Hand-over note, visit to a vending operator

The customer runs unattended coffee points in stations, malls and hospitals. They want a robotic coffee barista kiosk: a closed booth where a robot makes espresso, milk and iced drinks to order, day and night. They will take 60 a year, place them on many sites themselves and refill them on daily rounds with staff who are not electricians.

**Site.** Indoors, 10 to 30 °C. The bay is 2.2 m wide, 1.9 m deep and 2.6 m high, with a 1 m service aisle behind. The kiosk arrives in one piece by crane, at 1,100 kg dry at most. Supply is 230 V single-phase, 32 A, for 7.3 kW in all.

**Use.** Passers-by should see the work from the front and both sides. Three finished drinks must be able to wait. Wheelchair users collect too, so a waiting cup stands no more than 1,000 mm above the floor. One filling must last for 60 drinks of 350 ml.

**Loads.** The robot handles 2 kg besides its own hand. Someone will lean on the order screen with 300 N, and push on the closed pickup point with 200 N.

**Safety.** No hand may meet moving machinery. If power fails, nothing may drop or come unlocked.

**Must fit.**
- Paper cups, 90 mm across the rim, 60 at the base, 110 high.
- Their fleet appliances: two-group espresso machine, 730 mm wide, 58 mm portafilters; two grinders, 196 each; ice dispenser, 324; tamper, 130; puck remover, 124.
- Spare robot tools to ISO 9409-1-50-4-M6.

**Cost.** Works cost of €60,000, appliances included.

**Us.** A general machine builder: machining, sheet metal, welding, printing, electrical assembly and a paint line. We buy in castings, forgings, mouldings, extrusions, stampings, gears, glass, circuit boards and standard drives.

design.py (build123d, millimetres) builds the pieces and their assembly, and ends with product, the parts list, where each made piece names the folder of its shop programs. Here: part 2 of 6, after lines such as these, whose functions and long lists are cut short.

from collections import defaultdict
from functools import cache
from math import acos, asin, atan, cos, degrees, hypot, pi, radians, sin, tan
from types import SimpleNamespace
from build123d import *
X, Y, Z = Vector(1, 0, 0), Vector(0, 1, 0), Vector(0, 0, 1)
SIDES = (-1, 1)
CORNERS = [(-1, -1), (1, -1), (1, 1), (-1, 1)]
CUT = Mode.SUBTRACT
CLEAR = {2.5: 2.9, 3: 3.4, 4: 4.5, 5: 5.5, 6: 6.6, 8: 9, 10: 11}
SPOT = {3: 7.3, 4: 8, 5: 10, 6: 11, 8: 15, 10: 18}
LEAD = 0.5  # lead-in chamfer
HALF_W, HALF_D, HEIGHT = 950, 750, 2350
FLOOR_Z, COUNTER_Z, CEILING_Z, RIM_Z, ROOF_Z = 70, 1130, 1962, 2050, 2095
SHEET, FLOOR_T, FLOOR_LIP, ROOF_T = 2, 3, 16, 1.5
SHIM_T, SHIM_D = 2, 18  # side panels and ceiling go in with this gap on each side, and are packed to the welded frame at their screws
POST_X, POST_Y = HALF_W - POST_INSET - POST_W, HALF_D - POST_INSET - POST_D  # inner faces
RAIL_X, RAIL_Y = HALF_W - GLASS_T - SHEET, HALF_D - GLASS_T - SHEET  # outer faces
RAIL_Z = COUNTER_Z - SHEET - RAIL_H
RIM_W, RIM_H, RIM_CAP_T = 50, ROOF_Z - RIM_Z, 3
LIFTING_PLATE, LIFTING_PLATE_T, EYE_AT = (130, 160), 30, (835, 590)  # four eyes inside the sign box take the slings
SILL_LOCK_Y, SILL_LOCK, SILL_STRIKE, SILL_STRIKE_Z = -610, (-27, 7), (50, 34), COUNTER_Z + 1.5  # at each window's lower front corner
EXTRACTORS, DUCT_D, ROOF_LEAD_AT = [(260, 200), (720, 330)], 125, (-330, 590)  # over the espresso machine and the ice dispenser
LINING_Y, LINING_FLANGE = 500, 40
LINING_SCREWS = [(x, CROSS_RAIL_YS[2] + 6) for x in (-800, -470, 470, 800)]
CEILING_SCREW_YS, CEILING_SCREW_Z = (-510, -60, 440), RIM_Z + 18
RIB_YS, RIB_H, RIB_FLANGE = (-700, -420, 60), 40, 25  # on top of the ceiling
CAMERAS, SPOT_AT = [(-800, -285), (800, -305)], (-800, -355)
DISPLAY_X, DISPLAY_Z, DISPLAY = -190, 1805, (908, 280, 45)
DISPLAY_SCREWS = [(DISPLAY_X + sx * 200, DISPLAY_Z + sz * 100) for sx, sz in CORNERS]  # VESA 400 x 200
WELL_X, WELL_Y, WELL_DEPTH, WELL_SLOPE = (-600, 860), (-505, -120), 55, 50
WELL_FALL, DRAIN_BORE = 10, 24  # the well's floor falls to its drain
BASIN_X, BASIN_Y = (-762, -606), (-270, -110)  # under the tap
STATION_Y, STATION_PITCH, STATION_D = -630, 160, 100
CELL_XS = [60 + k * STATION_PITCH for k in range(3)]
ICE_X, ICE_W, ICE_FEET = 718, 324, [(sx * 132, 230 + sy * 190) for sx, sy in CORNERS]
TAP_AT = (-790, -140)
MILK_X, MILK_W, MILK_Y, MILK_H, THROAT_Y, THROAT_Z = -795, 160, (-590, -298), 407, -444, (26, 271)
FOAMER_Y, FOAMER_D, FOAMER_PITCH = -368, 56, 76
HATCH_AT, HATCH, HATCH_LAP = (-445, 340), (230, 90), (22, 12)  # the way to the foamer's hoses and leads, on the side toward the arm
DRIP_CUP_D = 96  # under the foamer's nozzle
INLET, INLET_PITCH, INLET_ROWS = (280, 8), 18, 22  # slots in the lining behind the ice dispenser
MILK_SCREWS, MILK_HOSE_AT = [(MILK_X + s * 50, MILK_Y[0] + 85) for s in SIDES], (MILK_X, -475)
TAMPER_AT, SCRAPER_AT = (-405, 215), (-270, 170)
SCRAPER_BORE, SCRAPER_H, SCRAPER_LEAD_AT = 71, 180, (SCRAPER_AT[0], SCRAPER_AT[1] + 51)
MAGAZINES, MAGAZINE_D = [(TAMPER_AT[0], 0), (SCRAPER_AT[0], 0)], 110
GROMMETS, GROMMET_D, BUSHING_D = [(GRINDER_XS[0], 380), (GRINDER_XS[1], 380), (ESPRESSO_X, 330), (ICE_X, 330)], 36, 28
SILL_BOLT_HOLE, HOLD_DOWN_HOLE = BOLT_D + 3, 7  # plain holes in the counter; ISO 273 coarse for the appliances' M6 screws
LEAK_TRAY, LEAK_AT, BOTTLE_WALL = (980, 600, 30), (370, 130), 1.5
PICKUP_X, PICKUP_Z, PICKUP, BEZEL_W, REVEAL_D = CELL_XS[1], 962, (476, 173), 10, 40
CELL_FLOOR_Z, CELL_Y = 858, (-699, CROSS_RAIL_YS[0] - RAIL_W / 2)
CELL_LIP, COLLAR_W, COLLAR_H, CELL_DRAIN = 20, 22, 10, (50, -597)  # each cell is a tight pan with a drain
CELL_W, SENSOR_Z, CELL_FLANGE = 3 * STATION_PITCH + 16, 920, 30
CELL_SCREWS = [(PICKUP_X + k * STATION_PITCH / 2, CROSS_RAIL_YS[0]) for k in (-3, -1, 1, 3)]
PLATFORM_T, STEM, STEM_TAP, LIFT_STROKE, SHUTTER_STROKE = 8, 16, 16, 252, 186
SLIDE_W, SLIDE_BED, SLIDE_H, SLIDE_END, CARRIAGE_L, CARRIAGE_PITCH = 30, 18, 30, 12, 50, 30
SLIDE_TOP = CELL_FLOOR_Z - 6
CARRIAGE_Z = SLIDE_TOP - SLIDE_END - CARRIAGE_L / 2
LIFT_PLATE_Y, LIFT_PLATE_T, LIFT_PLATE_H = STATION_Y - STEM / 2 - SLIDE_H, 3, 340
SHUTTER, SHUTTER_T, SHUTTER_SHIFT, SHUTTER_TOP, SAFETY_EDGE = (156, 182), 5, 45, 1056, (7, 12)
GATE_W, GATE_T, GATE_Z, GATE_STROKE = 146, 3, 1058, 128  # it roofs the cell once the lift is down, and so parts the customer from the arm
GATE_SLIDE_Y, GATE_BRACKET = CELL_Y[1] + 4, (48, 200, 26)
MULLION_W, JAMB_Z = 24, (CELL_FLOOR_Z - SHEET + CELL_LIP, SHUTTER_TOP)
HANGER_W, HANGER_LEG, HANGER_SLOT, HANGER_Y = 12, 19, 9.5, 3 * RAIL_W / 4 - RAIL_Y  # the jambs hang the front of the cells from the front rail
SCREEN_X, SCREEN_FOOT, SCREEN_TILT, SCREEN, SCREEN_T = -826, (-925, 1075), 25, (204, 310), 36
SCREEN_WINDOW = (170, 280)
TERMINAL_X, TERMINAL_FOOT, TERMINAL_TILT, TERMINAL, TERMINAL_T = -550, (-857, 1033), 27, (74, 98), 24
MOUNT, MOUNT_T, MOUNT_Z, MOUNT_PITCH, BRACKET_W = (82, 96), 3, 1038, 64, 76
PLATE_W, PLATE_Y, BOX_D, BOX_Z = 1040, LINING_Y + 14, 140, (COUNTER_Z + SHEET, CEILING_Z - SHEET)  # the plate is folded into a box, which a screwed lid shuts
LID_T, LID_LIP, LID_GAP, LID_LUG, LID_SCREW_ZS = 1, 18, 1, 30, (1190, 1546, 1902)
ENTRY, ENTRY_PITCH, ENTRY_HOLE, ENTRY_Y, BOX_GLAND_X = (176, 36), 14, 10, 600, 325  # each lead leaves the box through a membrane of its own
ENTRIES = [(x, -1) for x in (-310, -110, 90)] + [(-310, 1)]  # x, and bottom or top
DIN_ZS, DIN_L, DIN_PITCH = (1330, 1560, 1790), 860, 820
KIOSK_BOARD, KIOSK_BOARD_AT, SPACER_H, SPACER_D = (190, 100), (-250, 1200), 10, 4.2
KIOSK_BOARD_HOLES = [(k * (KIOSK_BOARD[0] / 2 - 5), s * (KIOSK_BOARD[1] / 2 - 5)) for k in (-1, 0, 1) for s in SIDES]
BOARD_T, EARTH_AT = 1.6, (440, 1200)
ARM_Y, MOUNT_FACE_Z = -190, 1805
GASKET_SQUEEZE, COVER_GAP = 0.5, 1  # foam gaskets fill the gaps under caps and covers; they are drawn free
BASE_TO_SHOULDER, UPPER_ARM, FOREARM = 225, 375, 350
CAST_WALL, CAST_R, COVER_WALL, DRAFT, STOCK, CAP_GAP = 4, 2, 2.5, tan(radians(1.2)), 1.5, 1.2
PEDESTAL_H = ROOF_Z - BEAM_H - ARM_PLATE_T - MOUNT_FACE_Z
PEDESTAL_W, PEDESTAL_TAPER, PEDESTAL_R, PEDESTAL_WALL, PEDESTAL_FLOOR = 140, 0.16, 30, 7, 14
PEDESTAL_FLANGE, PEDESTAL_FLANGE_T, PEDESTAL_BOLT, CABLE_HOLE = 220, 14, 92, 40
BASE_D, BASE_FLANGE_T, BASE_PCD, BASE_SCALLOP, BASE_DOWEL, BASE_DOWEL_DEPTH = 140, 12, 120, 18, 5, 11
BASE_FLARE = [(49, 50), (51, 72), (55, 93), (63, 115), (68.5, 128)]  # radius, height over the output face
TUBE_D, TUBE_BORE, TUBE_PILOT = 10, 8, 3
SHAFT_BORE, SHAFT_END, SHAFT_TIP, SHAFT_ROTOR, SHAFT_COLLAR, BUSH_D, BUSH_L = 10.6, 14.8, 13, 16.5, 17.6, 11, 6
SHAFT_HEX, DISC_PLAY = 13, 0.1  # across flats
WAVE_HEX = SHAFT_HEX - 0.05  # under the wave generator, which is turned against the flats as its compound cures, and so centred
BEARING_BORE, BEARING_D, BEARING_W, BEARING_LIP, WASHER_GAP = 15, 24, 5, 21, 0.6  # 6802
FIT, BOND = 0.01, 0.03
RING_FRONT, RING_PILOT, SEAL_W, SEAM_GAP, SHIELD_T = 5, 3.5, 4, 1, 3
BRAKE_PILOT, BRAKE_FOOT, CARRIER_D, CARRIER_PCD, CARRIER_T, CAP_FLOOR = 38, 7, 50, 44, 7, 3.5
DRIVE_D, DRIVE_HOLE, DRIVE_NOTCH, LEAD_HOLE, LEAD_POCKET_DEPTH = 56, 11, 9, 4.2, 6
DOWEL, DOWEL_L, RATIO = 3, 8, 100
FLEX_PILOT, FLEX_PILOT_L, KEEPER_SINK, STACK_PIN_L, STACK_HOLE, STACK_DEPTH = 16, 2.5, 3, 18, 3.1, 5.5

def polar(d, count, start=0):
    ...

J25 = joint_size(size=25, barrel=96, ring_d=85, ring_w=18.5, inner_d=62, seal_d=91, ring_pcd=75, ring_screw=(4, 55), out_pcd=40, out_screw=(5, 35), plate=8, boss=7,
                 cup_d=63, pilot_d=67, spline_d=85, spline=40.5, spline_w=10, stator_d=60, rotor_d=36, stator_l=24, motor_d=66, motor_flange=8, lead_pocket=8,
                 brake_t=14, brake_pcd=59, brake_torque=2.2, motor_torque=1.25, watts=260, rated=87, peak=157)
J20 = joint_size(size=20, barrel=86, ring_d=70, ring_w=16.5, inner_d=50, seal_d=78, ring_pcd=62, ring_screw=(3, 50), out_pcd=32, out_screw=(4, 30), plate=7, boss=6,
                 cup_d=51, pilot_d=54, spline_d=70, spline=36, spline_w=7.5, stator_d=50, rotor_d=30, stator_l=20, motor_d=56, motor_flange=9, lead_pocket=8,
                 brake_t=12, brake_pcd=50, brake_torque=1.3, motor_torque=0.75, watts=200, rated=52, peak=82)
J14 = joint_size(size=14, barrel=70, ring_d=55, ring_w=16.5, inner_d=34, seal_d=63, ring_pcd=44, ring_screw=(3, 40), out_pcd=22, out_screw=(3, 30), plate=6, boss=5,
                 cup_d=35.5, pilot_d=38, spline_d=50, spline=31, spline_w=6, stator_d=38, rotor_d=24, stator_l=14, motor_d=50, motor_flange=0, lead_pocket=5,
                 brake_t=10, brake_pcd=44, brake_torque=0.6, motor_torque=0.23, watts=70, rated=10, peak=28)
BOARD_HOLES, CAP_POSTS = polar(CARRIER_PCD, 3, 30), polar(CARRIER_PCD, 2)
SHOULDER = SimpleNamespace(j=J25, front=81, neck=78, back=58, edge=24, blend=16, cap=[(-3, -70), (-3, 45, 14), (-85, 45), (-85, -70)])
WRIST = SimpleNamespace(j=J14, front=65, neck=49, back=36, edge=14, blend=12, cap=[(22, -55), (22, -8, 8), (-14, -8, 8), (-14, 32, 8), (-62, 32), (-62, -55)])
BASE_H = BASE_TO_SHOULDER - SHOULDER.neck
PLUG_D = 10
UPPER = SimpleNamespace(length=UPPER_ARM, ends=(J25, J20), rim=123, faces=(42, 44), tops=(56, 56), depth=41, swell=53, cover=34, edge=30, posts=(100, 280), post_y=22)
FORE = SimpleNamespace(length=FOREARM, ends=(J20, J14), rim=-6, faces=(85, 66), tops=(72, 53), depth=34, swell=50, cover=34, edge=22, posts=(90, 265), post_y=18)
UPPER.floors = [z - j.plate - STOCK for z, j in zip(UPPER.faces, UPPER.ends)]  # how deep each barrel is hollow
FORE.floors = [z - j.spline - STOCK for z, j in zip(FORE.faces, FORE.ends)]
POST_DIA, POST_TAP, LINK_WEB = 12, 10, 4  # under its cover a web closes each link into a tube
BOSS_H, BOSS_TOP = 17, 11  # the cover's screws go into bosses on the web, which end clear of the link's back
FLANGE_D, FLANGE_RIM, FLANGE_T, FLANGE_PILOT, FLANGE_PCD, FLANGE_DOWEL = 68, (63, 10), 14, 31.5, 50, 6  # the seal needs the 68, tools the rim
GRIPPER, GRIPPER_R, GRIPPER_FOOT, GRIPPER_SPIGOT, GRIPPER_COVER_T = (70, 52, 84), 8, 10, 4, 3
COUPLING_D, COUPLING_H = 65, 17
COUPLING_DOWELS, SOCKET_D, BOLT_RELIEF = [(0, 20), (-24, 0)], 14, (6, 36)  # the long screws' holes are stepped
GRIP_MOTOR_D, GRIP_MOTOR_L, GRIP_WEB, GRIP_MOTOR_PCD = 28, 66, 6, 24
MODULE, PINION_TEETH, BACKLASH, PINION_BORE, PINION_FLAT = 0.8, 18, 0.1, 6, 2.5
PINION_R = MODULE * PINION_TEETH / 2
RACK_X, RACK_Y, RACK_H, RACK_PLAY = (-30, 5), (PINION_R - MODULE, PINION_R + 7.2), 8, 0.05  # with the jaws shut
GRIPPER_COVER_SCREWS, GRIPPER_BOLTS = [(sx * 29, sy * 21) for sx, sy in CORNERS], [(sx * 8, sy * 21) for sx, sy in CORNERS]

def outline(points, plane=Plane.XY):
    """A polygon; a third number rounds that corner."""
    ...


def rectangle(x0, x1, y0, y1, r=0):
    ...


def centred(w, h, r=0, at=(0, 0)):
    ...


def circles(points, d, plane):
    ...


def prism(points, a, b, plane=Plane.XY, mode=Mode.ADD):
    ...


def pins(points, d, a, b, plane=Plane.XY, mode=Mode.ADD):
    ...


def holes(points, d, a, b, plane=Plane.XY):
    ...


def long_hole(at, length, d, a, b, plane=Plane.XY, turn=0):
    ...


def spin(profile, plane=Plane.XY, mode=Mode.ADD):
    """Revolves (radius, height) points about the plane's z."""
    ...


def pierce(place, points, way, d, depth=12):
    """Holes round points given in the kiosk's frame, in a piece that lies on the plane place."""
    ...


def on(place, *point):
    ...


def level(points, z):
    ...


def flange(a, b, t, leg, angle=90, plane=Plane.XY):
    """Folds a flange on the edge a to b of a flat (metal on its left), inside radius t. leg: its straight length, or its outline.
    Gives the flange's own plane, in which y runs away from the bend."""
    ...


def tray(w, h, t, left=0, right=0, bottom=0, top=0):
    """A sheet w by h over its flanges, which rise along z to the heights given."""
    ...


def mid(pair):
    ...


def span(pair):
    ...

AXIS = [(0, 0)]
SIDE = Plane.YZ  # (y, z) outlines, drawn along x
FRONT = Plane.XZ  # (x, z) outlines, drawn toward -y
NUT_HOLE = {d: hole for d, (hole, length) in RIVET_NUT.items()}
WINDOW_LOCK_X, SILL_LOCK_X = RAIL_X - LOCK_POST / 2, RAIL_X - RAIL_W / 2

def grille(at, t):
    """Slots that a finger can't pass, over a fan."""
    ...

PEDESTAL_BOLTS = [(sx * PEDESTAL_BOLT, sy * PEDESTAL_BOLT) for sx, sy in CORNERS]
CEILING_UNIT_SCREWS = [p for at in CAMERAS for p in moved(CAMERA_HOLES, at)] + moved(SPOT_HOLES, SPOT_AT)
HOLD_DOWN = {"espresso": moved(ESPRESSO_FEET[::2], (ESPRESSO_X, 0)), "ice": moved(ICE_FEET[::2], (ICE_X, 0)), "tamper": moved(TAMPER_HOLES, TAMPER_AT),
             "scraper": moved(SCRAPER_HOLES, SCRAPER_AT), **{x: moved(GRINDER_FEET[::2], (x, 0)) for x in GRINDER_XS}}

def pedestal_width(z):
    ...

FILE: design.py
@cache
def make_ceiling():
    x, rear, height = HALF_W - RIM_W - SHIM_T - 2 * SHEET, LINING_Y + LINING_FLANGE + 5, CEILING_SCREW_Z + 10 - CEILING_Z - 2 * SHEET
    with BuildPart() as part:
        prism(rectangle(-x, x, 1 - RAIL_Y, rear), 0, SHEET)
        flange((x, 5 - POST_Y), (x, rear), SHEET, height)
        flange((-x, rear), (-x, 5 - POST_Y), SHEET, height)
        low = ROOF_Z - LIFTING_PLATE_T - SHEET - CEILING_Z
        for s in SIDES:  # the flanges are lower under the lifting plates
            prism(centred(2 * HALF_W, LIFTING_PLATE[1] + 10, at=(0, s * (HALF_D - RIM_W - LIFTING_PLATE[1] / 2))), low, low + 100, mode=CUT)
        holes([(y, CEILING_SCREW_Z - CEILING_Z) for y in CEILING_SCREW_YS], CLEAR[5], -HALF_W, HALF_W, SIDE)
        neck = pedestal_width(CEILING_Z - MOUNT_FACE_Z) + 6
        prism(centred(neck, neck, PEDESTAL_R + 1, (0, ARM_Y)), 0, SHEET, mode=CUT)
        holes(CEILING_UNIT_SCREWS, CLEAR[4], 0, SHEET)
        holes([*CAMERAS, SPOT_AT], 9, 0, SHEET)
        holes(LINING_SCREWS, NUT_HOLE[4], 0, SHEET)
        for at in EXTRACTORS:
            grille(at, SHEET)
    return part.part


@cache
def make_ceiling_rib():
    with BuildPart() as part:
        tray(2 * (HALF_W - RIM_W - SHIM_T - 3 * SHEET), RIB_H, SHEET, bottom=RIB_FLANGE, top=RIB_FLANGE)
    return part.part


LINING_ON = Plane((0, LINING_Y, mid((COUNTER_Z, CEILING_Z))), -X, Y)
PLATE_ON = Plane((0, PLATE_Y, mid((COUNTER_Z, CEILING_Z))), -X, Y)
DISPLAY_LEAD = (DISPLAY_X, LINING_Y, DISPLAY_Z + 95)


@cache
def make_lining():
    with BuildPart() as part:
        tray(2 * RAIL_X - 2, CEILING_Z - COUNTER_Z, SHEET, bottom=LINING_FLANGE, top=LINING_FLANGE)
        pierce(LINING_ON, level(LINING_SCREWS, COUNTER_Z) + level(LINING_SCREWS, CEILING_Z), Z, CLEAR[5])
        pierce(LINING_ON, [(x, LINING_Y, z) for x, z in DISPLAY_SCREWS], Y, CLEAR[6])
        pierce(LINING_ON, [DISPLAY_LEAD], Y, BUSHING_D + 10)
        for k in range(INLET_ROWS):
            prism(centred(*INLET, 3, on(LINING_ON, ICE_X, LINING_Y, COUNTER_Z + 60 + k * INLET_PITCH)), 0, SHEET, mode=CUT)
    return part.part


SPACERS = [(KIOSK_BOARD_AT[0] + x, PLATE_Y, KIOSK_BOARD_AT[1] + z) for x, z in KIOSK_BOARD_HOLES]
EARTH_STUD = Vector(EARTH_AT[0], PLATE_Y + SHEET, EARTH_AT[1])
DIN_SCREWS = [(s * DIN_PITCH / 2, PLATE_Y + SHEET + 1, z) for z in DIN_ZS for s in SIDES]
LID_Y = PLATE_Y + BOX_D
LID_SCREWS = [(s * (PLATE_W / 2 - SHEET - LID_LUG + 11), LID_Y, z) for s in SIDES for z in LID_SCREW_ZS]
LID_ON, LID_EARTH = Plane((0, LID_Y + LID_T, mid(BOX_Z)), X, -Y), Vector(EARTH_AT[0], LID_Y, EARTH_AT[1] + 50)
ENTRIES_ON = [Plane((x, ENTRY_Y, BOX_Z[s > 0]), X, s * Z) for x, s in ENTRIES]
BOX_GLAND_ON = Plane((BOX_GLAND_X, ENTRY_Y, BOX_Z[0]), X, -Z)


@cache
def make_electrical_plate():
    """Back and walls of the switch box, which sheds its 150 W through them at 12 K. Its corners are welded; those welds are not drawn"""
    with BuildPart() as part:
        tray(PLATE_W, span(BOX_Z), SHEET, *[BOX_D] * 4)
        for x, s in ENTRIES:
            wall = -s * span(BOX_Z) / 2
            prism(centred(*ENTRY, 4, (-x, ENTRY_Y - PLATE_Y)), wall - SHEET, wall + SHEET, FRONT, CUT)
        pierce(PLATE_ON, [BOX_GLAND_ON.origin], Z, 25.4)
        pierce(PLATE_ON, level(LINING_SCREWS[1:3], COUNTER_Z) + level(LINING_SCREWS[1:3], CEILING_Z), Z, CLEAR[5])
        pierce(PLATE_ON, DIN_SCREWS, Y, NUT_HOLE[4])
        pierce(PLATE_ON, SPACERS, Y, SPACER_D)
        pierce(PLATE_ON, [(x, PLATE_Y, z) for x, z in DISPLAY_SCREWS], Y, 15)  # the display's screws come out through these
        pierce(PLATE_ON, [DISPLAY_LEAD], Y, BUSHING_D, 40)
    return part.part


@cache
def make_box_lid():
    """Its lips lie over the walls, and it comes off only with a hexagon key."""
    with BuildPart() as part:
        tray(PLATE_W + 2 * (LID_GAP + LID_T), span(BOX_Z) + 2 * (LID_GAP + LID_T), LID_T, *[LID_LIP] * 4)
        pierce(LID_ON, LID_SCREWS, Y, CLEAR[6])
    return part.part


@cache
def make_lid_lug():
    with BuildPart() as part:
        tray(LID_LUG, 24, SHEET, right=LID_LUG)
        holes([(11 - LID_LUG / 2, 0)], NUT_HOLE[5], 0, SHEET)
    return part.part


@cache
def make_counter():
    x, y, rear, nx, ny = RAIL_X - 1, 1 - RAIL_Y, LINING_Y + LINING_FLANGE, POST_X - 1, 1 - POST_Y
    with BuildPart() as part:
        prism([(-nx, y), (nx, y), (nx, ny), (x, ny), (x, rear), (-x, rear), (-x, ny), (-nx, ny)], 0, SHEET)
        for xs, ys, fall in ((WELL_X, WELL_Y, WELL_FALL), (BASIN_X, BASIN_Y, 0)):
            flare = fall / 2 / tan(radians(WELL_SLOPE))
            prism([(mid(xs) + sx * (span(xs) / 2 - 3) + flare, mid(ys) + sy * (span(ys) / 2 - 3 + sx * flare), 6) for sx, sy in CORNERS], 0, SHEET, mode=CUT)
        holes([(x, STATION_Y) for x in CELL_XS], STATION_D + 3, 0, SHEET)
        holes(MAGAZINES, MAGAZINE_D + 1, 0, SHEET)
        holes([SCRAPER_AT], SCRAPER_BORE + 1, 0, SHEET)
        holes([SCRAPER_LEAD_AT], 9, 0, SHEET)
        holes(GROMMETS, GROMMET_D, 0, SHEET)
        holes([MILK_HOSE_AT, TAMPER_AT], BUSHING_D, 0, SHEET)
        holes([TAP_AT], 13, 0, SHEET)
        holes([(MILK_X, FOAMER_Y)], DRAIN_BORE + 1, 0, SHEET)
        holes([(s * SILL_LOCK_X, SILL_LOCK_Y) for s in SIDES], SILL_BOLT_HOLE, 0, SHEET)
        holes([p for points in HOLD_DOWN.values() for p in points], HOLD_DOWN_HOLE, 0, SHEET)
        holes(LINING_SCREWS, CLEAR[5], 0, SHEET)
        holes(MILK_SCREWS, CLEAR[4], 0, SHEET)
    return part.part


WELL_DRAIN = (650, 0)


@cache
def make_well(xs, ys, drain, fall=0):
    """Its floor lies on z = 0, and its walls are higher by fall at the +x end. Its corners are TIG-welded tight; those welds are not drawn"""
    a, t = radians(WELL_SLOPE), SHEET
    leg = lambda end: (WELL_DEPTH + end * fall / 2 - 2 * t + t * cos(a)) / sin(a)
    run = t * sin(a) + leg(0) * cos(a)
    x, y = span(xs) / 2 - run, span(ys) / 2 - run
    with BuildPart() as part:
        prism(centred(2 * x, 2 * y), 0, t)
        for (ax, ay), (bx, by) in zip(CORNERS, CORNERS[1:] + CORNERS[:1]):
            half = (x if ay == by else y) + 1
            flange((ax * x, ay * y), (bx * x, by * y), t, [(half + leg(ax) * cos(a), leg(ax)), (-half - leg(bx) * cos(a), leg(bx))], WELL_SLOPE)
        holes([drain], DRAIN_BORE, 0, t)
    return part.part


@cache
def make_cup_pad():
    with BuildPart() as part:
        pins(AXIS, STATION_D, 0, SHEET)
    return part.part


@cache
def make_leak_tray():
    """Its corners are TIG-welded tight; those welds are not drawn"""
    with BuildPart() as part:
        tray(*LEAK_TRAY[:2], SHEET, *[LEAK_TRAY[2]] * 4)
    return part.part


# The cream housing is two cheeks and two folded strips, welded. It holds the milk foamer
MILK_STRIP = MILK_W - 2 * SHEET
MILK_BACK_ON = Plane((MILK_X, MILK_Y[0], COUNTER_Z + MILK_H / 2), -X, Y)
MILK_THROAT_ON = Plane((MILK_X, THROAT_Y - SHEET, COUNTER_Z + mid(THROAT_Z)), -X, Y)
FOAMER_SCREWS = [(MILK_X + s * FOAMER_PITCH / 2, FOAMER_Y) for s in SIDES]
HATCH_HOLES = [(HATCH_AT[0] + sx * (HATCH[0] / 2 + 12), HATCH_AT[1] + sy * (HATCH[1] / 2 - 10)) for sx, sy in CORNERS]


@cache
def make_milk_cheek():
    back, nose = MILK_Y
    with BuildPart() as part:
        prism([(back, 0), (nose, 0), (nose, THROAT_Z[0], 3), (THROAT_Y, THROAT_Z[0], 12), (THROAT_Y, THROAT_Z[1], 12), (nose, THROAT_Z[1], 2), (nose, MILK_H, 4), (back, MILK_H, 4)], 0, SHEET)
    return part.part


@cache
def make_hatch_cheek():
    with BuildPart() as part:
        add(make_milk_cheek())
        prism(centred(*HATCH, 10, HATCH_AT), 0, SHEET, mode=CUT)
        holes(HATCH_HOLES, NUT_HOLE[4], 0, SHEET)
    return part.part


@cache
def make_milk_hatch():
    with BuildPart() as part:
        prism(centred(HATCH[0] + 2 * HATCH_LAP[0], HATCH[1] + 2 * HATCH_LAP[1], 6, HATCH_AT), 0, SHEET)
        holes(HATCH_HOLES, CLEAR[4], 0, SHEET)
    return part.part


@cache
def make_milk_hood():
    t, x, y = SHEET, MILK_STRIP / 2, MILK_H / 2 - 2 * SHEET
    with BuildPart() as part:
        prism(centred(2 * x, 2 * y), 0, t)
        flange((-x, -y), (x, -y), t, 96)
        top = flange((x, y), (-x, y), t, span(MILK_Y) - 4 * t)
        flange((x, span(MILK_Y) - 4 * t), (-x, span(MILK_Y) - 4 * t), t, MILK_H - THROAT_Z[1] - 2 * t, plane=top)
        pierce(MILK_BACK_ON, level(MILK_SCREWS, COUNTER_Z), Z, NUT_HOLE[4])
    return part.part


@cache
def make_milk_throat():
    t, x, y, reach = SHEET, MILK_STRIP / 2, span(THROAT_Z) / 2 - SHEET, MILK_Y[1] - THROAT_Y
    with BuildPart() as part:
        prism(centred(2 * x, 2 * y), 0, t)
        flange((x, y), (-x, y), t, reach - 2 * t)
        foot = flange((-x, -y), (x, -y), t, reach - 3 * t)
        flange((x, reach - 3 * t), (-x, reach - 3 * t), t, THROAT_Z[0] - 2 * t, -90, foot)
        pierce(MILK_THROAT_ON, [(MILK_X, FOAMER_Y, COUNTER_Z + THROAT_Z[1])], Z, FOAMER_D + 1)
        pierce(MILK_THROAT_ON, level(FOAMER_SCREWS, COUNTER_Z + THROAT_Z[1]), Z, NUT_HOLE[4])
        pierce(MILK_THROAT_ON, [(MILK_X, FOAMER_Y, COUNTER_Z + THROAT_Z[0])], Z, DRIP_CUP_D + 1)
    return part.part


# ======== Pickup cells

CELL_ON = Plane((PICKUP_X, mid(CELL_Y), CELL_FLOOR_Z - SHEET))
LIFT_PLATE_ON = Plane((PICKUP_X, LIFT_PLATE_Y - LIFT_PLATE_T, CELL_FLOOR_Z - SHEET - LIFT_PLATE_H / 2), -X, Y)
GATE_Y = GATE_SLIDE_Y + SLIDE_END + CARRIAGE_L / 2 + GATE_STROKE  # its carriage, with the gate open
CELL_DRAINS = [Vector(x + CELL_DRAIN[0], CELL_DRAIN[1], CELL_FLOOR_Z - SHEET) for x in CELL_XS]
SLIDE_SCREWS = {LIFT_STROKE: (40, 220), SHUTTER_STROKE: (40, 220), GATE_STROKE: (40, 160)}  # from the bed's end
STEM_Z = (CARRIAGE_Z - CARRIAGE_L / 2, COUNTER_Z + SHEET - PLATFORM_T)


@cache
def make_cell_tray():
    t, x, y, wall = SHEET, CELL_W / 2, span(CELL_Y) / 2, RAIL_Z - CELL_FLOOR_Z - 3 * SHEET
    with BuildPart() as part:
        prism(rectangle(-x, x, 2 * t - y, y - 2 * t), 0, t)
        flange((-x, 2 * t - y), (x, 2 * t - y), t, CELL_LIP - 2 * t)
        back = flange((x, y - 2 * t), (-x, y - 2 * t), t, wall)
        flange((x, wall), (-x, wall), t, CELL_FLANGE, -90, back)
        pierce(CELL_ON, level(CELL_SCREWS, RAIL_Z), Z, CLEAR[5])
        pierce(CELL_ON, [(x, CELL_Y[1], SENSOR_Z) for x in CELL_XS], Y, 12.2)
        pierce(CELL_ON, CELL_DRAINS, Z, DRAIN_BORE)
        for x in CELL_XS:
            prism(centred(STEM + 2, STEM + 2, 1, on(CELL_ON, x, STATION_Y, 0)), 0, SHEET, mode=CUT)
            prism(centred(GATE_W + 2, GATE_T + 2, 1, (x - PICKUP_X, GATE_Z + GATE_T / 2 - CELL_ON.origin.Z)), -y, t - y, FRONT, CUT)
    return part.part


@cache
def make_divider():
    depth, height = span(CELL_Y) - 2 * SHEET, COUNTER_Z - CELL_FLOOR_Z - 4
    with BuildPart() as part:
        prism([(0, 0, SHEET), (depth, 0, SHEET), (depth, height), (0, height, 3)], 0, SHEET)
    return part.part


@cache
def make_shutter_jamb():
    """It backs the edges of two shutters against a push. Its neck passes between the gates, and its tab is screwed under the front rail."""
    t, x, neck, shoulder, top = SHEET, MULLION_W / 2, HANGER_W / 2, span(JAMB_Z), RAIL_Z - JAMB_Z[0] - 2 * SHEET
    with BuildPart() as part:
        prism([(-x, 0, 1), (x, 0, 1), (x, shoulder, 1), (neck, shoulder, 1), (neck, top), (-neck, top), (-neck, shoulder, 1), (-x, shoulder, 1)], 0, t)
        tab = flange((neck, top), (-neck, top), t, HANGER_LEG)
        long_hole((0, CELL_Y[0] - t - HANGER_Y), HANGER_SLOT, CLEAR[5], 0, t, tab, 90)
    return part.part


@cache
def make_lift_plate():
    with BuildPart() as part:
        tray(CELL_W - 6, LIFT_PLATE_H, LIFT_PLATE_T, left=40, right=40)
        pierce(LIFT_PLATE_ON, [(x + shift, LIFT_PLATE_Y, SLIDE_TOP - drop) for x in CELL_XS for shift, stroke in ((0, LIFT_STROKE), (SHUTTER_SHIFT, SHUTTER_STROKE)) for drop in SLIDE_SCREWS[stroke]], Y, CLEAR[4])
    return part.part


@cache
def make_stem():
    with BuildPart() as part:
        prism(centred(STEM, STEM), 0, span(STEM_Z))
        holes([(0, CARRIAGE_L / 2 + s * CARRIAGE_PITCH / 2) for s in SIDES], CLEAR[4], -STEM, STEM, FRONT)
        holes(AXIS, 6, span(STEM_Z) - STEM_TAP, span(STEM_Z))
    return part.part


@cache
def make_stem_collar():
    """It keeps a spill out of the stem's hole."""
    with BuildPart() as part:
        prism(centred(COLLAR_W, COLLAR_W, SHEET + 1), 0, COLLAR_H)
        prism(centred(COLLAR_W - 2 * SHEET, COLLAR_W - 2 * SHEET, 1), 0, COLLAR_H, mode=CUT)
    return part.part


@cache
def make_gate():
    """The origin lies on its carriage."""
    x, front = GATE_W / 2, CELL_Y[0] + GATE_STROKE - GATE_Y
    with BuildPart() as part:
        prism([(-x, front, 4), (x, front, 4), (x, -30, 4), (20, 25, 4), (-20, 25, 4), (-x, -30, 4)], 0, GATE_T)
        holes([(0, s * CARRIAGE_PITCH / 2) for s in SIDES], CLEAR[4], 0, GATE_T)
    return part.part


@cache
def make_gate_bracket():
    """A channel behind the cell, on which the gate's slide lies."""
    width, length, depth = GATE_BRACKET
    with BuildPart() as part:
        tray(width, length, SHEET, left=depth, right=depth)
        holes([(0, GATE_SLIDE_Y + drop - CELL_Y[1] - length / 2) for drop in SLIDE_SCREWS[GATE_STROKE]], CLEAR[4], 0, SHEET)
    return part.part


PLATFORM_DISH, PLATFORM_SEAT = (70, 1.5), (12, 3)


@cache
def make_platform():
    with BuildPart() as part:
        pins(AXIS, STATION_D, 0, PLATFORM_T)
        chamfer(part.edges().filter_by(GeomType.CIRCLE), 1)
        holes(AXIS, PLATFORM_DISH[0], PLATFORM_T - PLATFORM_DISH[1], PLATFORM_T)
        holes(AXIS, PLATFORM_SEAT[0], PLATFORM_SEAT[1], PLATFORM_T)
        holes(AXIS, CLEAR[6], 0, PLATFORM_T)
    return part.part


@cache
def make_shutter():
    """The origin lies on its carriage."""
    x0, x1, z0 = -SHUTTER[0] / 2 - SHUTTER_SHIFT, SHUTTER[0] / 2 - SHUTTER_SHIFT, SHUTTER_TOP - SAFETY_EDGE[1] - SHUTTER[1] - CARRIAGE_Z
    with BuildPart() as part:
        prism([(-22, -28, 4), (22, -28, 4), (22, z0, 4), (x1, z0, 4), (x1, z0 + SHUTTER[1], 4), (x0, z0 + SHUTTER[1], 4), (x0, z0, 4), (-22, z0, 12)], 0, SHUTTER_T)
        holes([(0, s * CARRIAGE_PITCH / 2) for s in SIDES], CLEAR[4], 0, SHUTTER_T)
    return part.part


@cache
def make_pickup_bezel():
    with BuildPart() as part:
        prism(centred(PICKUP[0] + 2 * BEZEL_W, PICKUP[1] + 2 * BEZEL_W, 2), 0, SHEET)
        prism(centred(*PICKUP, 1), 0, SHEET, mode=CUT)
    return part.part


@cache
def make_pickup_reveal():
    with BuildPart() as part:
        tray(PICKUP[0] + 2 * SHEET, PICKUP[1] + 2 * SHEET, SHEET, *[REVEAL_D] * 4)
        for x in CELL_XS:
            prism(centred(STATION_PITCH - MULLION_W, PICKUP[1] - 20, 3, (x - PICKUP_X, 0)), 0, SHEET, mode=CUT)
    return part.part


# ======== Order station

def leaning(x, foot, tilt, size, depth):
    """The back of a leaning panel: z looks at the customer, y up along it."""
    up, out = Vector(0, sin(radians(tilt)), cos(radians(tilt))), Vector(0, -cos(radians(tilt)), sin(radians(tilt)))
    return Plane(Vector(x, *foot) + up * size[1] / 2 - out * depth, X, out)


SCREEN_ON = leaning(SCREEN_X, SCREEN_FOOT, SCREEN_TILT, SCREEN, SCREEN_T)
TERMINAL_ON = leaning(TERMINAL_X, TERMINAL_FOOT, TERMINAL_TILT, TERMINAL, TERMINAL_T)
VESA = [(sx * 50, sy * 50) for sx, sy in CORNERS]  # VESA 100
SCREEN_LEAD, TERMINAL_HOLES = (0, 45 - SCREEN[1] / 2), [(0, s * 30) for s in SIDES]
MOUNT_Y = -HALF_D - MOUNT_T


def bracket_plane(low, high):
    """The web of a channel, from one point to another; its cheeks point to the door."""
    along = (high - low).normalized()
    return Plane((low + high) / 2, along, along.cross(-X) if along.cross(-X).Y > 0 else along.cross(X))


def bracket(place, length, corners):
    """A channel whose cheeks run on through the corners given."""
    t, y = SHEET, BRACKET_W / 2 - 2 * SHEET
    cheek = [(p.X, p.Z - 2 * t) for p in (place.to_local_coords(c) for c in corners)]
    prism(centred(length, 2 * y), 0, t)
    flange((length / 2, y), (-length / 2, y), t, cheek)
    flange((-length / 2, -y), (length / 2, -y), t, [(-x, h) for x, h in cheek[::-1]])


def on_screen(rise, gap=0):
    return SCREEN_ON.from_local_coords((0, rise - SCREEN[1] / 2, -gap))


BRACKET_WEB = (Vector(SCREEN_X, -780, MOUNT_Z - 50), on_screen(12, 1.5))
CRADLE_WEB = tuple(TERMINAL_ON.from_local_coords((0, s * TERMINAL[1] / 2, 0)) for s in SIDES)
BRACKET_ON, CRADLE_ON = bracket_plane(*BRACKET_WEB), bracket_plane(*CRADLE_WEB)


@cache
def make_screen_bracket():
    with BuildPart() as part:
        bracket(BRACKET_ON, (BRACKET_WEB[1] - BRACKET_WEB[0]).length, [on_screen(20), on_screen(95), *(Vector(SCREEN_X, MOUNT_Y, MOUNT_Z + z) for z in (34, -46))])
    return part.part


@cache
def make_terminal_cradle():
    with BuildPart() as part:
        bracket(CRADLE_ON, TERMINAL[1], [Vector(TERMINAL_X, MOUNT_Y, MOUNT_Z + z) for z in (46, -38)])
        holes([(y, x) for x, y in TERMINAL_HOLES], CLEAR[4], 0, SHEET)
        holes(AXIS, 20, 0, SHEET)
    return part.part


@cache
def make_mount_plate():
    with BuildPart() as part:
        prism(centred(*MOUNT, 3), 0, MOUNT_T)
        holes([(0, s * MOUNT_PITCH / 2) for s in SIDES], NUT_HOLE[5], 0, MOUNT_T)
        holes(AXIS, BUSHING_D + 6, 0, MOUNT_T)
    return part.part


@cache
def make_screen_case():
    with BuildPart() as part:
        tray(*SCREEN, SHEET, *[SCREEN_T - SHEET] * 4)
        holes(VESA, CLEAR[4], 0, SHEET)
        holes([SCREEN_LEAD], BUSHING_D, 0, SHEET)
    return part.part


@cache
def make_screen_bezel():
    with BuildPart() as part:
        prism(centred(*SCREEN, 4), 0, SHEET)
        prism(centred(*SCREEN_WINDOW, 1), 0, SHEET, mode=CUT)
    return part.part


@cache
def make_kiosk_board():
    with BuildPart() as part:
        prism(centred(*KIOSK_BOARD, 3), 0, BOARD_T)
        holes(KIOSK_BOARD_HOLES, 3.2, 0, BOARD_T)
    return part.part

# ======== Arm links: sand-cast A356, with machined seats

def housing_seat(j, plane):
    """The ring that a joint unit is drawn onto: bearing in front, circular spline behind."""
    r, p = j.ring_d / 2, j.pilot_d / 2
    spin([(0, j.face), (r + LEAD, j.face), (r, j.face + LEAD), (r, j.ring_w), (p, j.ring_w), (p, j.spline - LEAD), (p + LEAD, j.spline),
          (j.spline_d / 2 + 1, j.spline), (j.spline_d / 2 + 1, j.spline + 8), (0, j.spline + 8)], plane, CUT)
    holes(j.ring_holes, CLEAR[j.ring_screw[0]], j.ring_w, j.spline, plane)
    holes(j.stack_pin, STACK_HOLE, j.ring_w, j.spline, plane)


def output_seat(j, plane, spot=4):
    """The face that a joint drives, under a skirt that holds its seal."""
    r, s, p = j.ring_d / 2 + 1, j.seal_d / 2, TUBE_D / 2 + BOND / 2
    spin([(0, -j.plate - spot), (p, -j.plate - spot), (p, -LEAD), (p + LEAD, 0), (r, 0), (r, j.skirt - SEAL_W), (s, j.skirt - SEAL_W),
          (s, j.skirt - LEAD), (s + LEAD, j.skirt), (0, j.skirt)], plane, CUT)
    holes(j.out_holes, CLEAR[j.out_screw[0]], -j.plate, 0, plane)
    holes(j.dowel, DOWEL + 2 * FIT, -j.plate - spot, 0, plane)
    if spot:
        holes(j.out_holes, SPOT[j.out_screw[0]], -j.plate - spot, -j.plate, plane)


def rounded_square(w, r, z):
    return outline(centred(w, w, r), Plane.XY.offset(z))


def pedestal_skin(stock=0):
    under = PEDESTAL_H - PEDESTAL_FLANGE_T - STOCK
    with BuildPart() as part:
        loft([rounded_square(pedestal_width(z), PEDESTAL_R, z) for z in (-stock, under)])
        loft([rounded_square(PEDESTAL_FLANGE + 2 * DRAFT * (z - under), 18, z) for z in (under, PEDESTAL_H + stock)])
        fillet([e for e in part.edges().filter_by_position(Axis.Z, under, under) if max(abs(e.center().X), abs(e.center().Y)) < PEDESTAL_BOLT], 4)
    return part.part


def pedestal_room(stock=0):
    """What the core leaves hollow."""
    wall, r = PEDESTAL_WALL, CABLE_HOLE / 2
    with BuildPart() as part:
        loft([rounded_square(pedestal_width(z) - 2 * wall, PEDESTAL_R - wall, z) for z in (PEDESTAL_FLOOR, PEDESTAL_H + stock)])
        fillet(part.edges().group_by(Axis.Z)[0], 4)
        spin([(0, -stock), (r - stock * 2 * DRAFT, -stock), (r + PEDESTAL_FLOOR * 2 * DRAFT, PEDESTAL_FLOOR), (0, PEDESTAL_FLOOR)])
    return part.part


BASE_BOLTS, BASE_DOWELS = polar(BASE_PCD, 4, 45), polar(BASE_PCD, 2)


@cache
def make_pedestal():
    with BuildPart() as part:
        add(pedestal_skin())
        add(pedestal_room(), mode=CUT)
        holes(BASE_BOLTS, 8, 0, PEDESTAL_FLOOR + 4)
        holes(BASE_DOWELS, BASE_DOWEL, 0, BASE_DOWEL_DEPTH)
        holes(PEDESTAL_BOLTS, CLEAR[10], PEDESTAL_H - PEDESTAL_FLANGE_T, PEDESTAL_H)
        holes(PEDESTAL_BOLTS, 20, PEDESTAL_H - PEDESTAL_FLANGE_T - 2, PEDESTAL_H - PEDESTAL_FLANGE_T)
    return part.part


def flared(points, curve):
    """A half section that runs straight through points, then back to the first along a curve."""
    with BuildSketch(Plane.XZ) as sketch:
        with BuildLine():
            Polyline(*points)
            Spline(points[-1], *curve, points[0])
        make_face()
    return sketch.sketch


def base_skin(stock=0):
    """A barrel that flares into a flange, with a scallop over each bolt."""
    j, r, seat = J25, J25.barrel / 2, BASE_H - BASE_FLANGE_T - STOCK
    foot, top, rim = j.face - stock, BASE_H + stock, (BASE_D / 2, seat + 3)
    with BuildPart() as part:
        revolve(flared([(r, j.face), *[(r - stock * DRAFT, foot)] * bool(stock), (0, foot), (0, top), (rim[0] + (top - rim[1]) * DRAFT, top), rim], BASE_FLARE[::-1]), Axis.Z)
        for x, y in BASE_BOLTS:
            with BuildPart(mode=CUT) as scallop:
                with BuildSketch(Plane((x, y, seat), (x, y, 0), -Z)):
                    SlotCenterPoint((15, 0), (0, 0), BASE_SCALLOP)
                extrude(amount=seat - j.face, taper=-1.2)
                fillet(scallop.edges().group_by(Axis.Z)[-1], CAST_R)
    return part.part


def base_room(stock=0):
    """What the core leaves hollow."""
    j, r, wall, top = J25, J25.barrel / 2 - CAST_WALL, CAST_WALL + 2, BASE_H + stock
    floor, mouth = j.spline + STOCK, BASE_D / 2 - wall
    with BuildPart() as part:
        revolve(flared([(r, floor + 3), (r - 3, floor), (0, floor), (0, top), *[(mouth, top)] * bool(stock), (mouth, BASE_H)], [(x - wall, z) for x, z in BASE_FLARE[:0:-1]]), Axis.Z)
        for points, boss in ((BASE_BOLTS, BASE_SCALLOP / 2 + CAST_WALL), (BASE_DOWELS, 7)):
            for x, y in points:
                spin([(0, floor + 6), (boss + 2.5, floor + 6), (boss, BASE_H + STOCK), (0, BASE_H + STOCK)], Plane((x, y, 0)), CUT)
        spin([(0, j.face - stock), (j.pilot_d / 2 - 3, j.face - stock), (j.pilot_d / 2 - 2, floor), (0, floor)])
    return part.part


@cache
def make_base():
    seat = BASE_H - BASE_FLANGE_T
    with BuildPart() as part:
        add(base_skin())
        add(base_room(), mode=CUT)
        housing_seat(J25, Plane.XY)
        holes(BASE_BOLTS, CLEAR[8], seat, BASE_H)
        holes(BASE_BOLTS, SPOT[8], seat - 2, seat)
        holes(BASE_DOWELS, BASE_DOWEL + 2 * FIT, BASE_H - 9, BASE_H)
    return part.part


def barrel_plane(h):
    return Plane((h.front, 0, 0), Y, -X)


def neck_plane(h):
    return Plane.XY.offset(h.neck)


def corner_skin(h, inset=0, stock=0, blend=True):
    """A barrel with a rounded back, and a neck that sweeps into it."""
    j, r = h.j, h.j.barrel / 2 - inset
    front, top, bend = h.front - j.face + stock, h.neck + j.skirt + stock, j.barrel / 2 + h.blend
    with BuildPart() as part:
        spin([(0, inset - h.back), (r, inset - h.back, h.edge - inset), (r, front), (0, front)], SIDE)
        spin([(0, 0), (r - 0.8, 0), (r, top), (0, top)])
        if blend:
            revolve(circles(AXIS, 2 * r - 2.4, Plane.XY.offset(bend)), Axis((bend, 0, bend), -Y), 90)
    return part.part


def corner_room(h, stock=0):
    """What the core leaves hollow."""
    j, r = h.j, h.j.barrel / 2 - CAST_WALL
    floor, roof, hole = h.front - j.spline - STOCK, h.neck - j.plate - STOCK, j.pilot_d / 2 - 2
    with BuildPart() as part:
        spin([(0, -h.back), (r, -h.back), (r, floor, 3), (hole, floor), (hole, h.front + stock), (0, h.front + stock)], SIDE)
        spin([(0, 0), (r - 2, 0), (r - 1, roof, 3), (0, roof)])
    return part.part


def cap_room(h, gap=0):
    """The corner that the cap takes, drafted from the parting."""
    with BuildPart() as part:
        section = offset(outline(h.cap, FRONT), -gap, kind=Kind.INTERSECTION, mode=Mode.PRIVATE) if gap else outline(h.cap, FRONT)
        extrude(section, h.j.barrel / 2 + 8, both=True, taper=1.2)
    return part.part


def corner_housing(h):
    add(corner_skin(h))
    add(corner_room(h), mode=CUT)
    add(cap_room(h), mode=CUT)
    housing_seat(h.j, barrel_plane(h))
    output_seat(h.j, neck_plane(h))


PLUGS = [p for p in J25.out_holes if p[0] > 0]


@cache
def make_shoulder():
    with BuildPart() as part:
        corner_housing(SHOULDER)
        holes(PLUGS, PLUG_D, -J25.barrel / 2, 0)  # the driver's way to the base joint's screws
    return part.part


@cache
def make_wrist_housing():
    with BuildPart() as part:
        corner_housing(WRIST)
    return part.part


def corner_cap(h):
    plane, j = barrel_plane(h), h.j
    add(corner_skin(h, blend=False))
    with BuildPart(mode=Mode.PRIVATE) as room:
        add(corner_skin(h, COVER_WALL, blend=False))
        holes(CAP_POSTS, 8, j.board, j.board + 60, plane)
    add(room.part, mode=CUT)
    add(cap_room(h, CAP_GAP), mode=Mode.INTERSECT)
    holes(CAP_POSTS, CLEAR[3], j.board, j.board + CAP_FLOOR, plane)
    holes(CAP_POSTS, 5.9, j.board + CAP_FLOOR, j.board + 60, plane)


@cache
def make_shoulder_cap():
    with BuildPart() as part:
        corner_cap(SHOULDER)
    return part.part


@cache
def make_wrist_cap():
    with BuildPart() as part:
        corner_cap(WRIST)
    return part.part


@cache
def make_cap_gasket(name):
    """A foam strip all round the cap's rim."""
    h = {"shoulder": SHOULDER, "wrist": WRIST}[name]
    with BuildPart() as part:
        add(corner_skin(h, 0.3, blend=False))
        add(corner_skin(h, COVER_WALL + 0.3, blend=False), mode=CUT)
        add(cap_room(h, -GASKET_SQUEEZE), mode=Mode.INTERSECT)
        add(cap_room(h, CAP_GAP), mode=CUT)
    return part.part


def rim_radii(link):
    return [j.barrel / 2 + top * DRAFT for j, top in zip(link.ends, link.tops)]


def link_posts(link):
    return [(x, s * link.post_y) for x in link.posts for s in SIDES]


def channel_section(x, half, depth, z):
    """A full, round-backed section across the link, drafted at its rim."""
    back = [(0.985, 0.25), (0.94, 0.55), (0.82, 0.8), (0.55, 0.955)]
    points = [(half, z), *[(half * a, depth * b) for a, b in back], (0, depth), *[(-half * a, depth * b) for a, b in back[::-1]], (-half, z)]
    with BuildSketch(SIDE.offset(x)) as sketch:
        with BuildLine():
            Spline(*points, tangents=((-0.03, 1), (-0.03, -1)))
            Line(points[-1], points[0])
        make_face()
    return sketch.sketch


def link_half_width(link, x):
    r0, r1 = rim_radii(link)
    return r0 + (r1 - r0) * x / link.length - 0.8


def link_skin(link, stock=0):
    """A tapered channel that swells into a barrel at each end. It stands on the stock of its rim."""
    (r0, r1), count = rim_radii(link), 17
    swell = lambda x: max(0, min(1, (46 - min(x - r0, link.length - x - r1)) / 60)) ** 2
    xs = [link.length * k / (count - 1) for k in range(count)]
    with BuildPart() as part:
        loft([channel_section(x, link_half_width(link, x), link.depth + (link.swell - link.depth) * swell(x), -STOCK) for x in xs])
        for x, r, top in zip((0, link.length), (r0, r1), link.tops):
            spin([(0, -STOCK), (r + STOCK * DRAFT, -STOCK), (r - (top + stock) * DRAFT, top + stock), (0, top + stock)], Plane((x, 0, 0)))
            fillet([e for e in part.edges(Select.NEW) if e.center().Z > link.depth / 2], CAST_R)
    return part.part


def link_room(link):
    """What the core leaves hollow."""
    wall = CAST_WALL + 0.5
    with BuildPart() as part:
        loft([channel_section(x, link_half_width(link, x) - wall - 0.5, link.depth - wall, LINK_WEB) for x in (28, link.length - 24)])
        fillet(part.edges().filter_by(lambda e: e.bounding_box().size.X > 1 or e.center().Z > LINK_WEB + 1), CAST_R)
        for x, r, floor in zip((0, link.length), rim_radii(link), link.floors):
            spin([(0, -STOCK), (r - CAST_WALL, -STOCK), (r - CAST_WALL - floor * 1.5 * DRAFT, floor, 3), (0, floor)], Plane((x, 0, 0)))
        for x, y in link_posts(link):
            spin([(0, -STOCK), (POST_DIA / 2, -STOCK), (BOSS_TOP / 2, BOSS_H, CAST_R), (0, BOSS_H)], Plane((x, y, 0)), CUT)
            fillet(part.edges(Select.NEW), CAST_R)
    return part.part


def long_link(link):
    add(link_skin(link))
    add(link_room(link), mode=CUT)
    split(bisect_by=Plane.XY, keep=Keep.TOP)
    holes(link_posts(link), 4, 0, POST_TAP + 3)


UPPER_SEATS = [Plane((x, 0, z)) for x, z in zip((0, UPPER_ARM), UPPER.faces)]
FORE_SEATS = [Plane((x, 0, z), X, -Z) for x, z in zip((0, FOREARM), FORE.faces)]


@cache
def make_upper_arm():
    with BuildPart() as part:
        long_link(UPPER)
        for j, plane in zip(UPPER.ends, UPPER_SEATS):
            output_seat(j, plane)
    return part.part


@cache
def make_forearm():
    with BuildPart() as part:
        long_link(FORE)
        for j, plane in zip(FORE.ends, FORE_SEATS):
            housing_seat(j, plane)
    return part.part


def link_outline(link, inset):
    (r0, r1), length = [r - inset for r in rim_radii(link)], link.length
    a = acos((r0 - r1) / length)
    with BuildSketch() as sketch:
        with BuildLine():
            near = ThreePointArc((r0 * cos(a), r0 * sin(a)), (-r0, 0), (r0 * cos(a), -r0 * sin(a)))
            far = ThreePointArc((length + r1 * cos(a), -r1 * sin(a)), (length + r1, 0), (length + r1 * cos(a), r1 * sin(a)))
            Line(near @ 1, far @ 0)
            Line(far @ 1, near @ 0)
        make_face()
    return sketch.sketch


@cache
def make_link_cover(name):
    link = {"upper": UPPER, "fore": FORE}[name]
    with BuildPart() as part:
        extrude(link_outline(link, 0), link.cover, dir=-Z)
        fillet(part.edges().group_by(Axis.Z)[0], link.edge)
        with BuildPart(mode=CUT) as room:
            extrude(link_outline(link, COVER_WALL), link.cover - COVER_WALL, dir=-Z)
            fillet(room.edges().group_by(Axis.Z)[0], link.edge - COVER_WALL)
            holes(link_posts(link), POST_DIA, -link.cover, 0)
        holes(link_posts(link), CLEAR[4], -4, 0)
        holes(link_posts(link), 7.6, -link.cover, -4)
        extrude(link_outline(link, -1) - link_outline(link, COVER_WALL + 1), COVER_GAP, dir=-Z, mode=CUT)  # the posts seat, and the rim leaves room for the gasket
    return part.part


@cache
def make_cover_gasket(name):
    link = {"upper": UPPER, "fore": FORE}[name]
    with BuildPart() as part:
        extrude(Pos(0, 0, -COVER_GAP) * (link_outline(link, 0.8) - link_outline(link, 2.8)), COVER_GAP + GASKET_SQUEEZE, dir=Z)
    return part.part


# ======== Joint units

def eased(points, *corners):
    """Puts a lead-in chamfer on the numbered corners of a (radius, height) profile."""
    out = []
    for k, p in enumerate(points):
        if k in corners:
            for q in (points[k - 1], points[(k + 1) % len(points)]):
                share = 0.3 / hypot(q[0] - p[0], q[1] - p[1])
                out.append((p[0] + (q[0] - p[0]) * share, p[1] + (q[1] - p[1]) * share))
        else:
            out.append(p)
    return out


def shield_profile(j):
    lip, seat, front, rear, end = BEARING_LIP / 2, (BEARING_D - FIT) / 2, (j.pilot_d - 2 * FIT) / 2, (j.stator_d + 2 * FIT) / 2, j.bearing_1 + BEARING_W
    return eased([(lip, j.shield - 1), (front, j.shield - 1), (front, j.shield), (j.spline_d / 2, j.shield), (j.spline_d / 2, j.motor), (rear, j.motor), (rear, end),
                  (seat, end), (seat, j.bearing_1), (lip, j.bearing_1)], 1, 6, 7)


@cache
def make_shield(size):
    j = SIZES[size]
    with BuildPart() as part:
        spin(shield_profile(j))
        holes(j.ring_holes, CLEAR[j.ring_screw[0]], j.shield, j.motor)
        holes(j.stack_pin, STACK_HOLE, j.shield, j.motor)
    return part.part


def motor_housing_profile(j):
    bore, seat, lip, r, end = (j.stator_d + BOND) / 2, BEARING_D / 2 + FIT, BEARING_LIP / 2, j.motor_d / 2, j.stator + j.stator_l
    step = [(j.spline_d / 2, j.motor + j.motor_flange), (r, j.motor + j.motor_flange)] * bool(j.motor_flange)
    floor, pilot = j.bearing_2 + BEARING_W + WASHER_GAP, BRAKE_PILOT / 2 - 2 * FIT
    return eased([(lip, j.brake + 1), (lip, floor), (seat, floor), (seat, j.bearing_2), (bore - 1, j.bearing_2), (bore - 1, end), (bore, end), (bore, j.motor),
                  (j.spline_d / 2, j.motor), *step, (r, j.brake), (pilot, j.brake), (pilot, j.brake + 1)], 3, 7, 11 + len(step))


def lead_height(j):
    return j.bearing_2 + 3.3


@cache
def make_motor_housing(size):
    j = SIZES[size]
    with BuildPart() as part:
        spin(motor_housing_profile(j))
        holes(j.ring_holes, j.ring_screw[0], j.motor, j.motor + (j.motor_flange or 8))
        holes(j.brake_holes, 2.5, j.brake - BRAKE_FOOT, j.brake)
        holes(j.stack_pin, STACK_HOLE, j.motor, j.motor + STACK_DEPTH)
        holes([j.lead_at], j.lead_pocket, j.stator + j.stator_l, j.bearing_2 + LEAD_POCKET_DEPTH)  # the phase leads are threaded out here, and drawn on as the stator goes in
        holes([(0, lead_height(j))], LEAD_HOLE, -j.motor_d / 2, -j.lead_at[1], FRONT)
    return part.part


def shaft_ends(j):
    return j.spline + 0.5, j.carrier + 3


def shaft_profile(j):
    (a, b), end, seat, collar, rotor = shaft_ends(j), SHAFT_END / 2, (BEARING_BORE + FIT) / 2, SHAFT_COLLAR / 2, (SHAFT_ROTOR - BOND) / 2
    tip, rear = SHAFT_TIP / 2 - 2 * FIT, j.bearing_2 + BEARING_W
    return eased([(SHAFT_BORE / 2, a), (end, a), (end, j.bearing_1 - 0.6), (seat, j.bearing_1), (seat, j.bearing_1 + BEARING_W), (collar, j.bearing_1 + BEARING_W), (collar, j.stator + 2),
                  (rotor, j.stator + 2), (rotor, j.bearing_2), (seat, j.bearing_2), (seat, rear + 0.4), (end, rear + 1), (end, j.carrier - 1), (tip, j.carrier - 1), (tip, b),
                  (BUSH_D / 2, b), (BUSH_D / 2, b - BUSH_L), (SHAFT_BORE / 2, b - BUSH_L)], 1, 12, 14)


def shaft_hexagons(j):
    """They drive the wave generator and the floating brake disc; the largest brake puts 105 N on each flank."""
    return (shaft_ends(j)[0], j.bearing_1 - 1), (j.brake + 1, j.carrier - 1)


@cache
def make_rotor_shaft(size):
    j = SIZES[size]
    with BuildPart() as part:
        spin(shaft_profile(j))
        for (a, b), across in zip(shaft_hexagons(j), (WAVE_HEX, SHAFT_HEX)):
            with BuildPart(mode=CUT):
                pins(AXIS, SHAFT_COLLAR, a, b)
                prism(hexagon(across), a, b, mode=CUT)
    return part.part


def cable_tube_profile(j):
    return eased(rectangle(TUBE_BORE / 2, TUBE_D / 2, -TUBE_PILOT, j.board - 1.5), 1, 2)


@cache
def make_cable_tube(size):
    with BuildPart() as part:
        spin(cable_tube_profile(SIZES[size]))
    return part.part


CARRIER_PROFILE = eased(rectangle(BRAKE_PILOT / 2, CARRIER_D / 2, 0, CARRIER_T), 0, 1)


@cache
def make_board_carrier():
    with BuildPart() as part:
        spin(CARRIER_PROFILE)
        holes(BOARD_HOLES, CLEAR[2.5], 0, CARRIER_T)
        holes(CAP_POSTS, 3, 0, CARRIER_T)
    return part.part


@cache
def make_drive_board():
    with BuildPart() as part:
        pins(AXIS, DRIVE_D, 0, BOARD_T)
        holes(AXIS, DRIVE_HOLE, 0, BOARD_T)
        holes(BOARD_HOLES, 2.7, 0, BOARD_T)
        holes(CAP_POSTS, DRIVE_NOTCH, 0, BOARD_T)
        for s in SIDES:
            prism(centred(DRIVE_NOTCH, DRIVE_NOTCH, at=(s * (CARRIER_PCD + DRIVE_NOTCH) / 2, 0)), 0, BOARD_T, mode=CUT)
    return part.part


SIZES = {j.size: j for j in (J25, J20, J14)}

# ======== Tool flange and gripper

FLANGE_BOLTS, FLANGE_PIN = polar(FLANGE_PCD, 4, 45), polar(FLANGE_PCD, 1)


@cache
def make_tool_flange():
    j, r = J14, FLANGE_PILOT / 2
    with BuildPart() as part:
        rim, step = FLANGE_RIM[0] / 2, FLANGE_RIM[1] - FLANGE_T
        spin(eased([(0, -FLANGE_T), (rim, -FLANGE_T), (rim, step), (FLANGE_D / 2, step), (FLANGE_D / 2, j.skirt), (0, j.skirt)], 1, 3, 4))
        output_seat(j, Plane.XY, spot=0)
        spin([(0, -FLANGE_T), (r + LEAD, -FLANGE_T), (r, LEAD - FLANGE_T), (r, -j.plate), (0, -j.plate)], mode=CUT)
        holes(FLANGE_BOLTS, 6, -FLANGE_T, 0)
        holes(FLANGE_PIN, FLANGE_DOWEL, -FLANGE_T, 0)
    return part.part


RACK_Z = GRIPPER[2] - RACK_H - 2 * RACK_PLAY  # the floor of the racks' ways
GRIP_MOTOR_Z = RACK_Z - GRIP_WEB
GRIP_MOTOR_SCREWS = polar(GRIP_MOTOR_PCD, 2)
PINION_ROOM, GRIP_POCKET = 2 * (PINION_R + MODULE) + 1, GRIP_MOTOR_D + 0.5
GRIP_MOTOR_BACK = GRIP_MOTOR_Z - GRIP_MOTOR_L
COUPLING_PROFILE = eased([(0, -GRIPPER_SPIGOT), (FLANGE_PILOT / 2 - 2 * FIT, -GRIPPER_SPIGOT), (FLANGE_PILOT / 2 - 2 * FIT, 0), (COUPLING_D / 2, 0), (COUPLING_D / 2, COUPLING_H), (0, COUPLING_H)], 1, 3, 4)


@cache
def make_gripper_coupling():
    """It stays on the tool flange. The gripper comes off it whole, by four screws from the jaws' side."""
    with BuildPart() as part:
        spin(COUPLING_PROFILE)
        holes(AXIS, GRIP_POCKET, GRIP_MOTOR_BACK - 1, COUPLING_H)
        holes(AXIS, SOCKET_D, -GRIPPER_SPIGOT, COUPLING_H)
        holes(FLANGE_BOLTS, CLEAR[6], 0, GRIPPER_FOOT)
        holes(FLANGE_BOLTS, SPOT[6], GRIPPER_FOOT, COUPLING_H)
        holes(FLANGE_PIN, FLANGE_DOWEL + 2 * FIT, 0, 8)
        holes(COUPLING_DOWELS, DOWEL, COUPLING_H - DOWEL_L / 2, COUPLING_H)
        holes(GRIPPER_BOLTS, 4, 0, COUPLING_H)
    return part.part
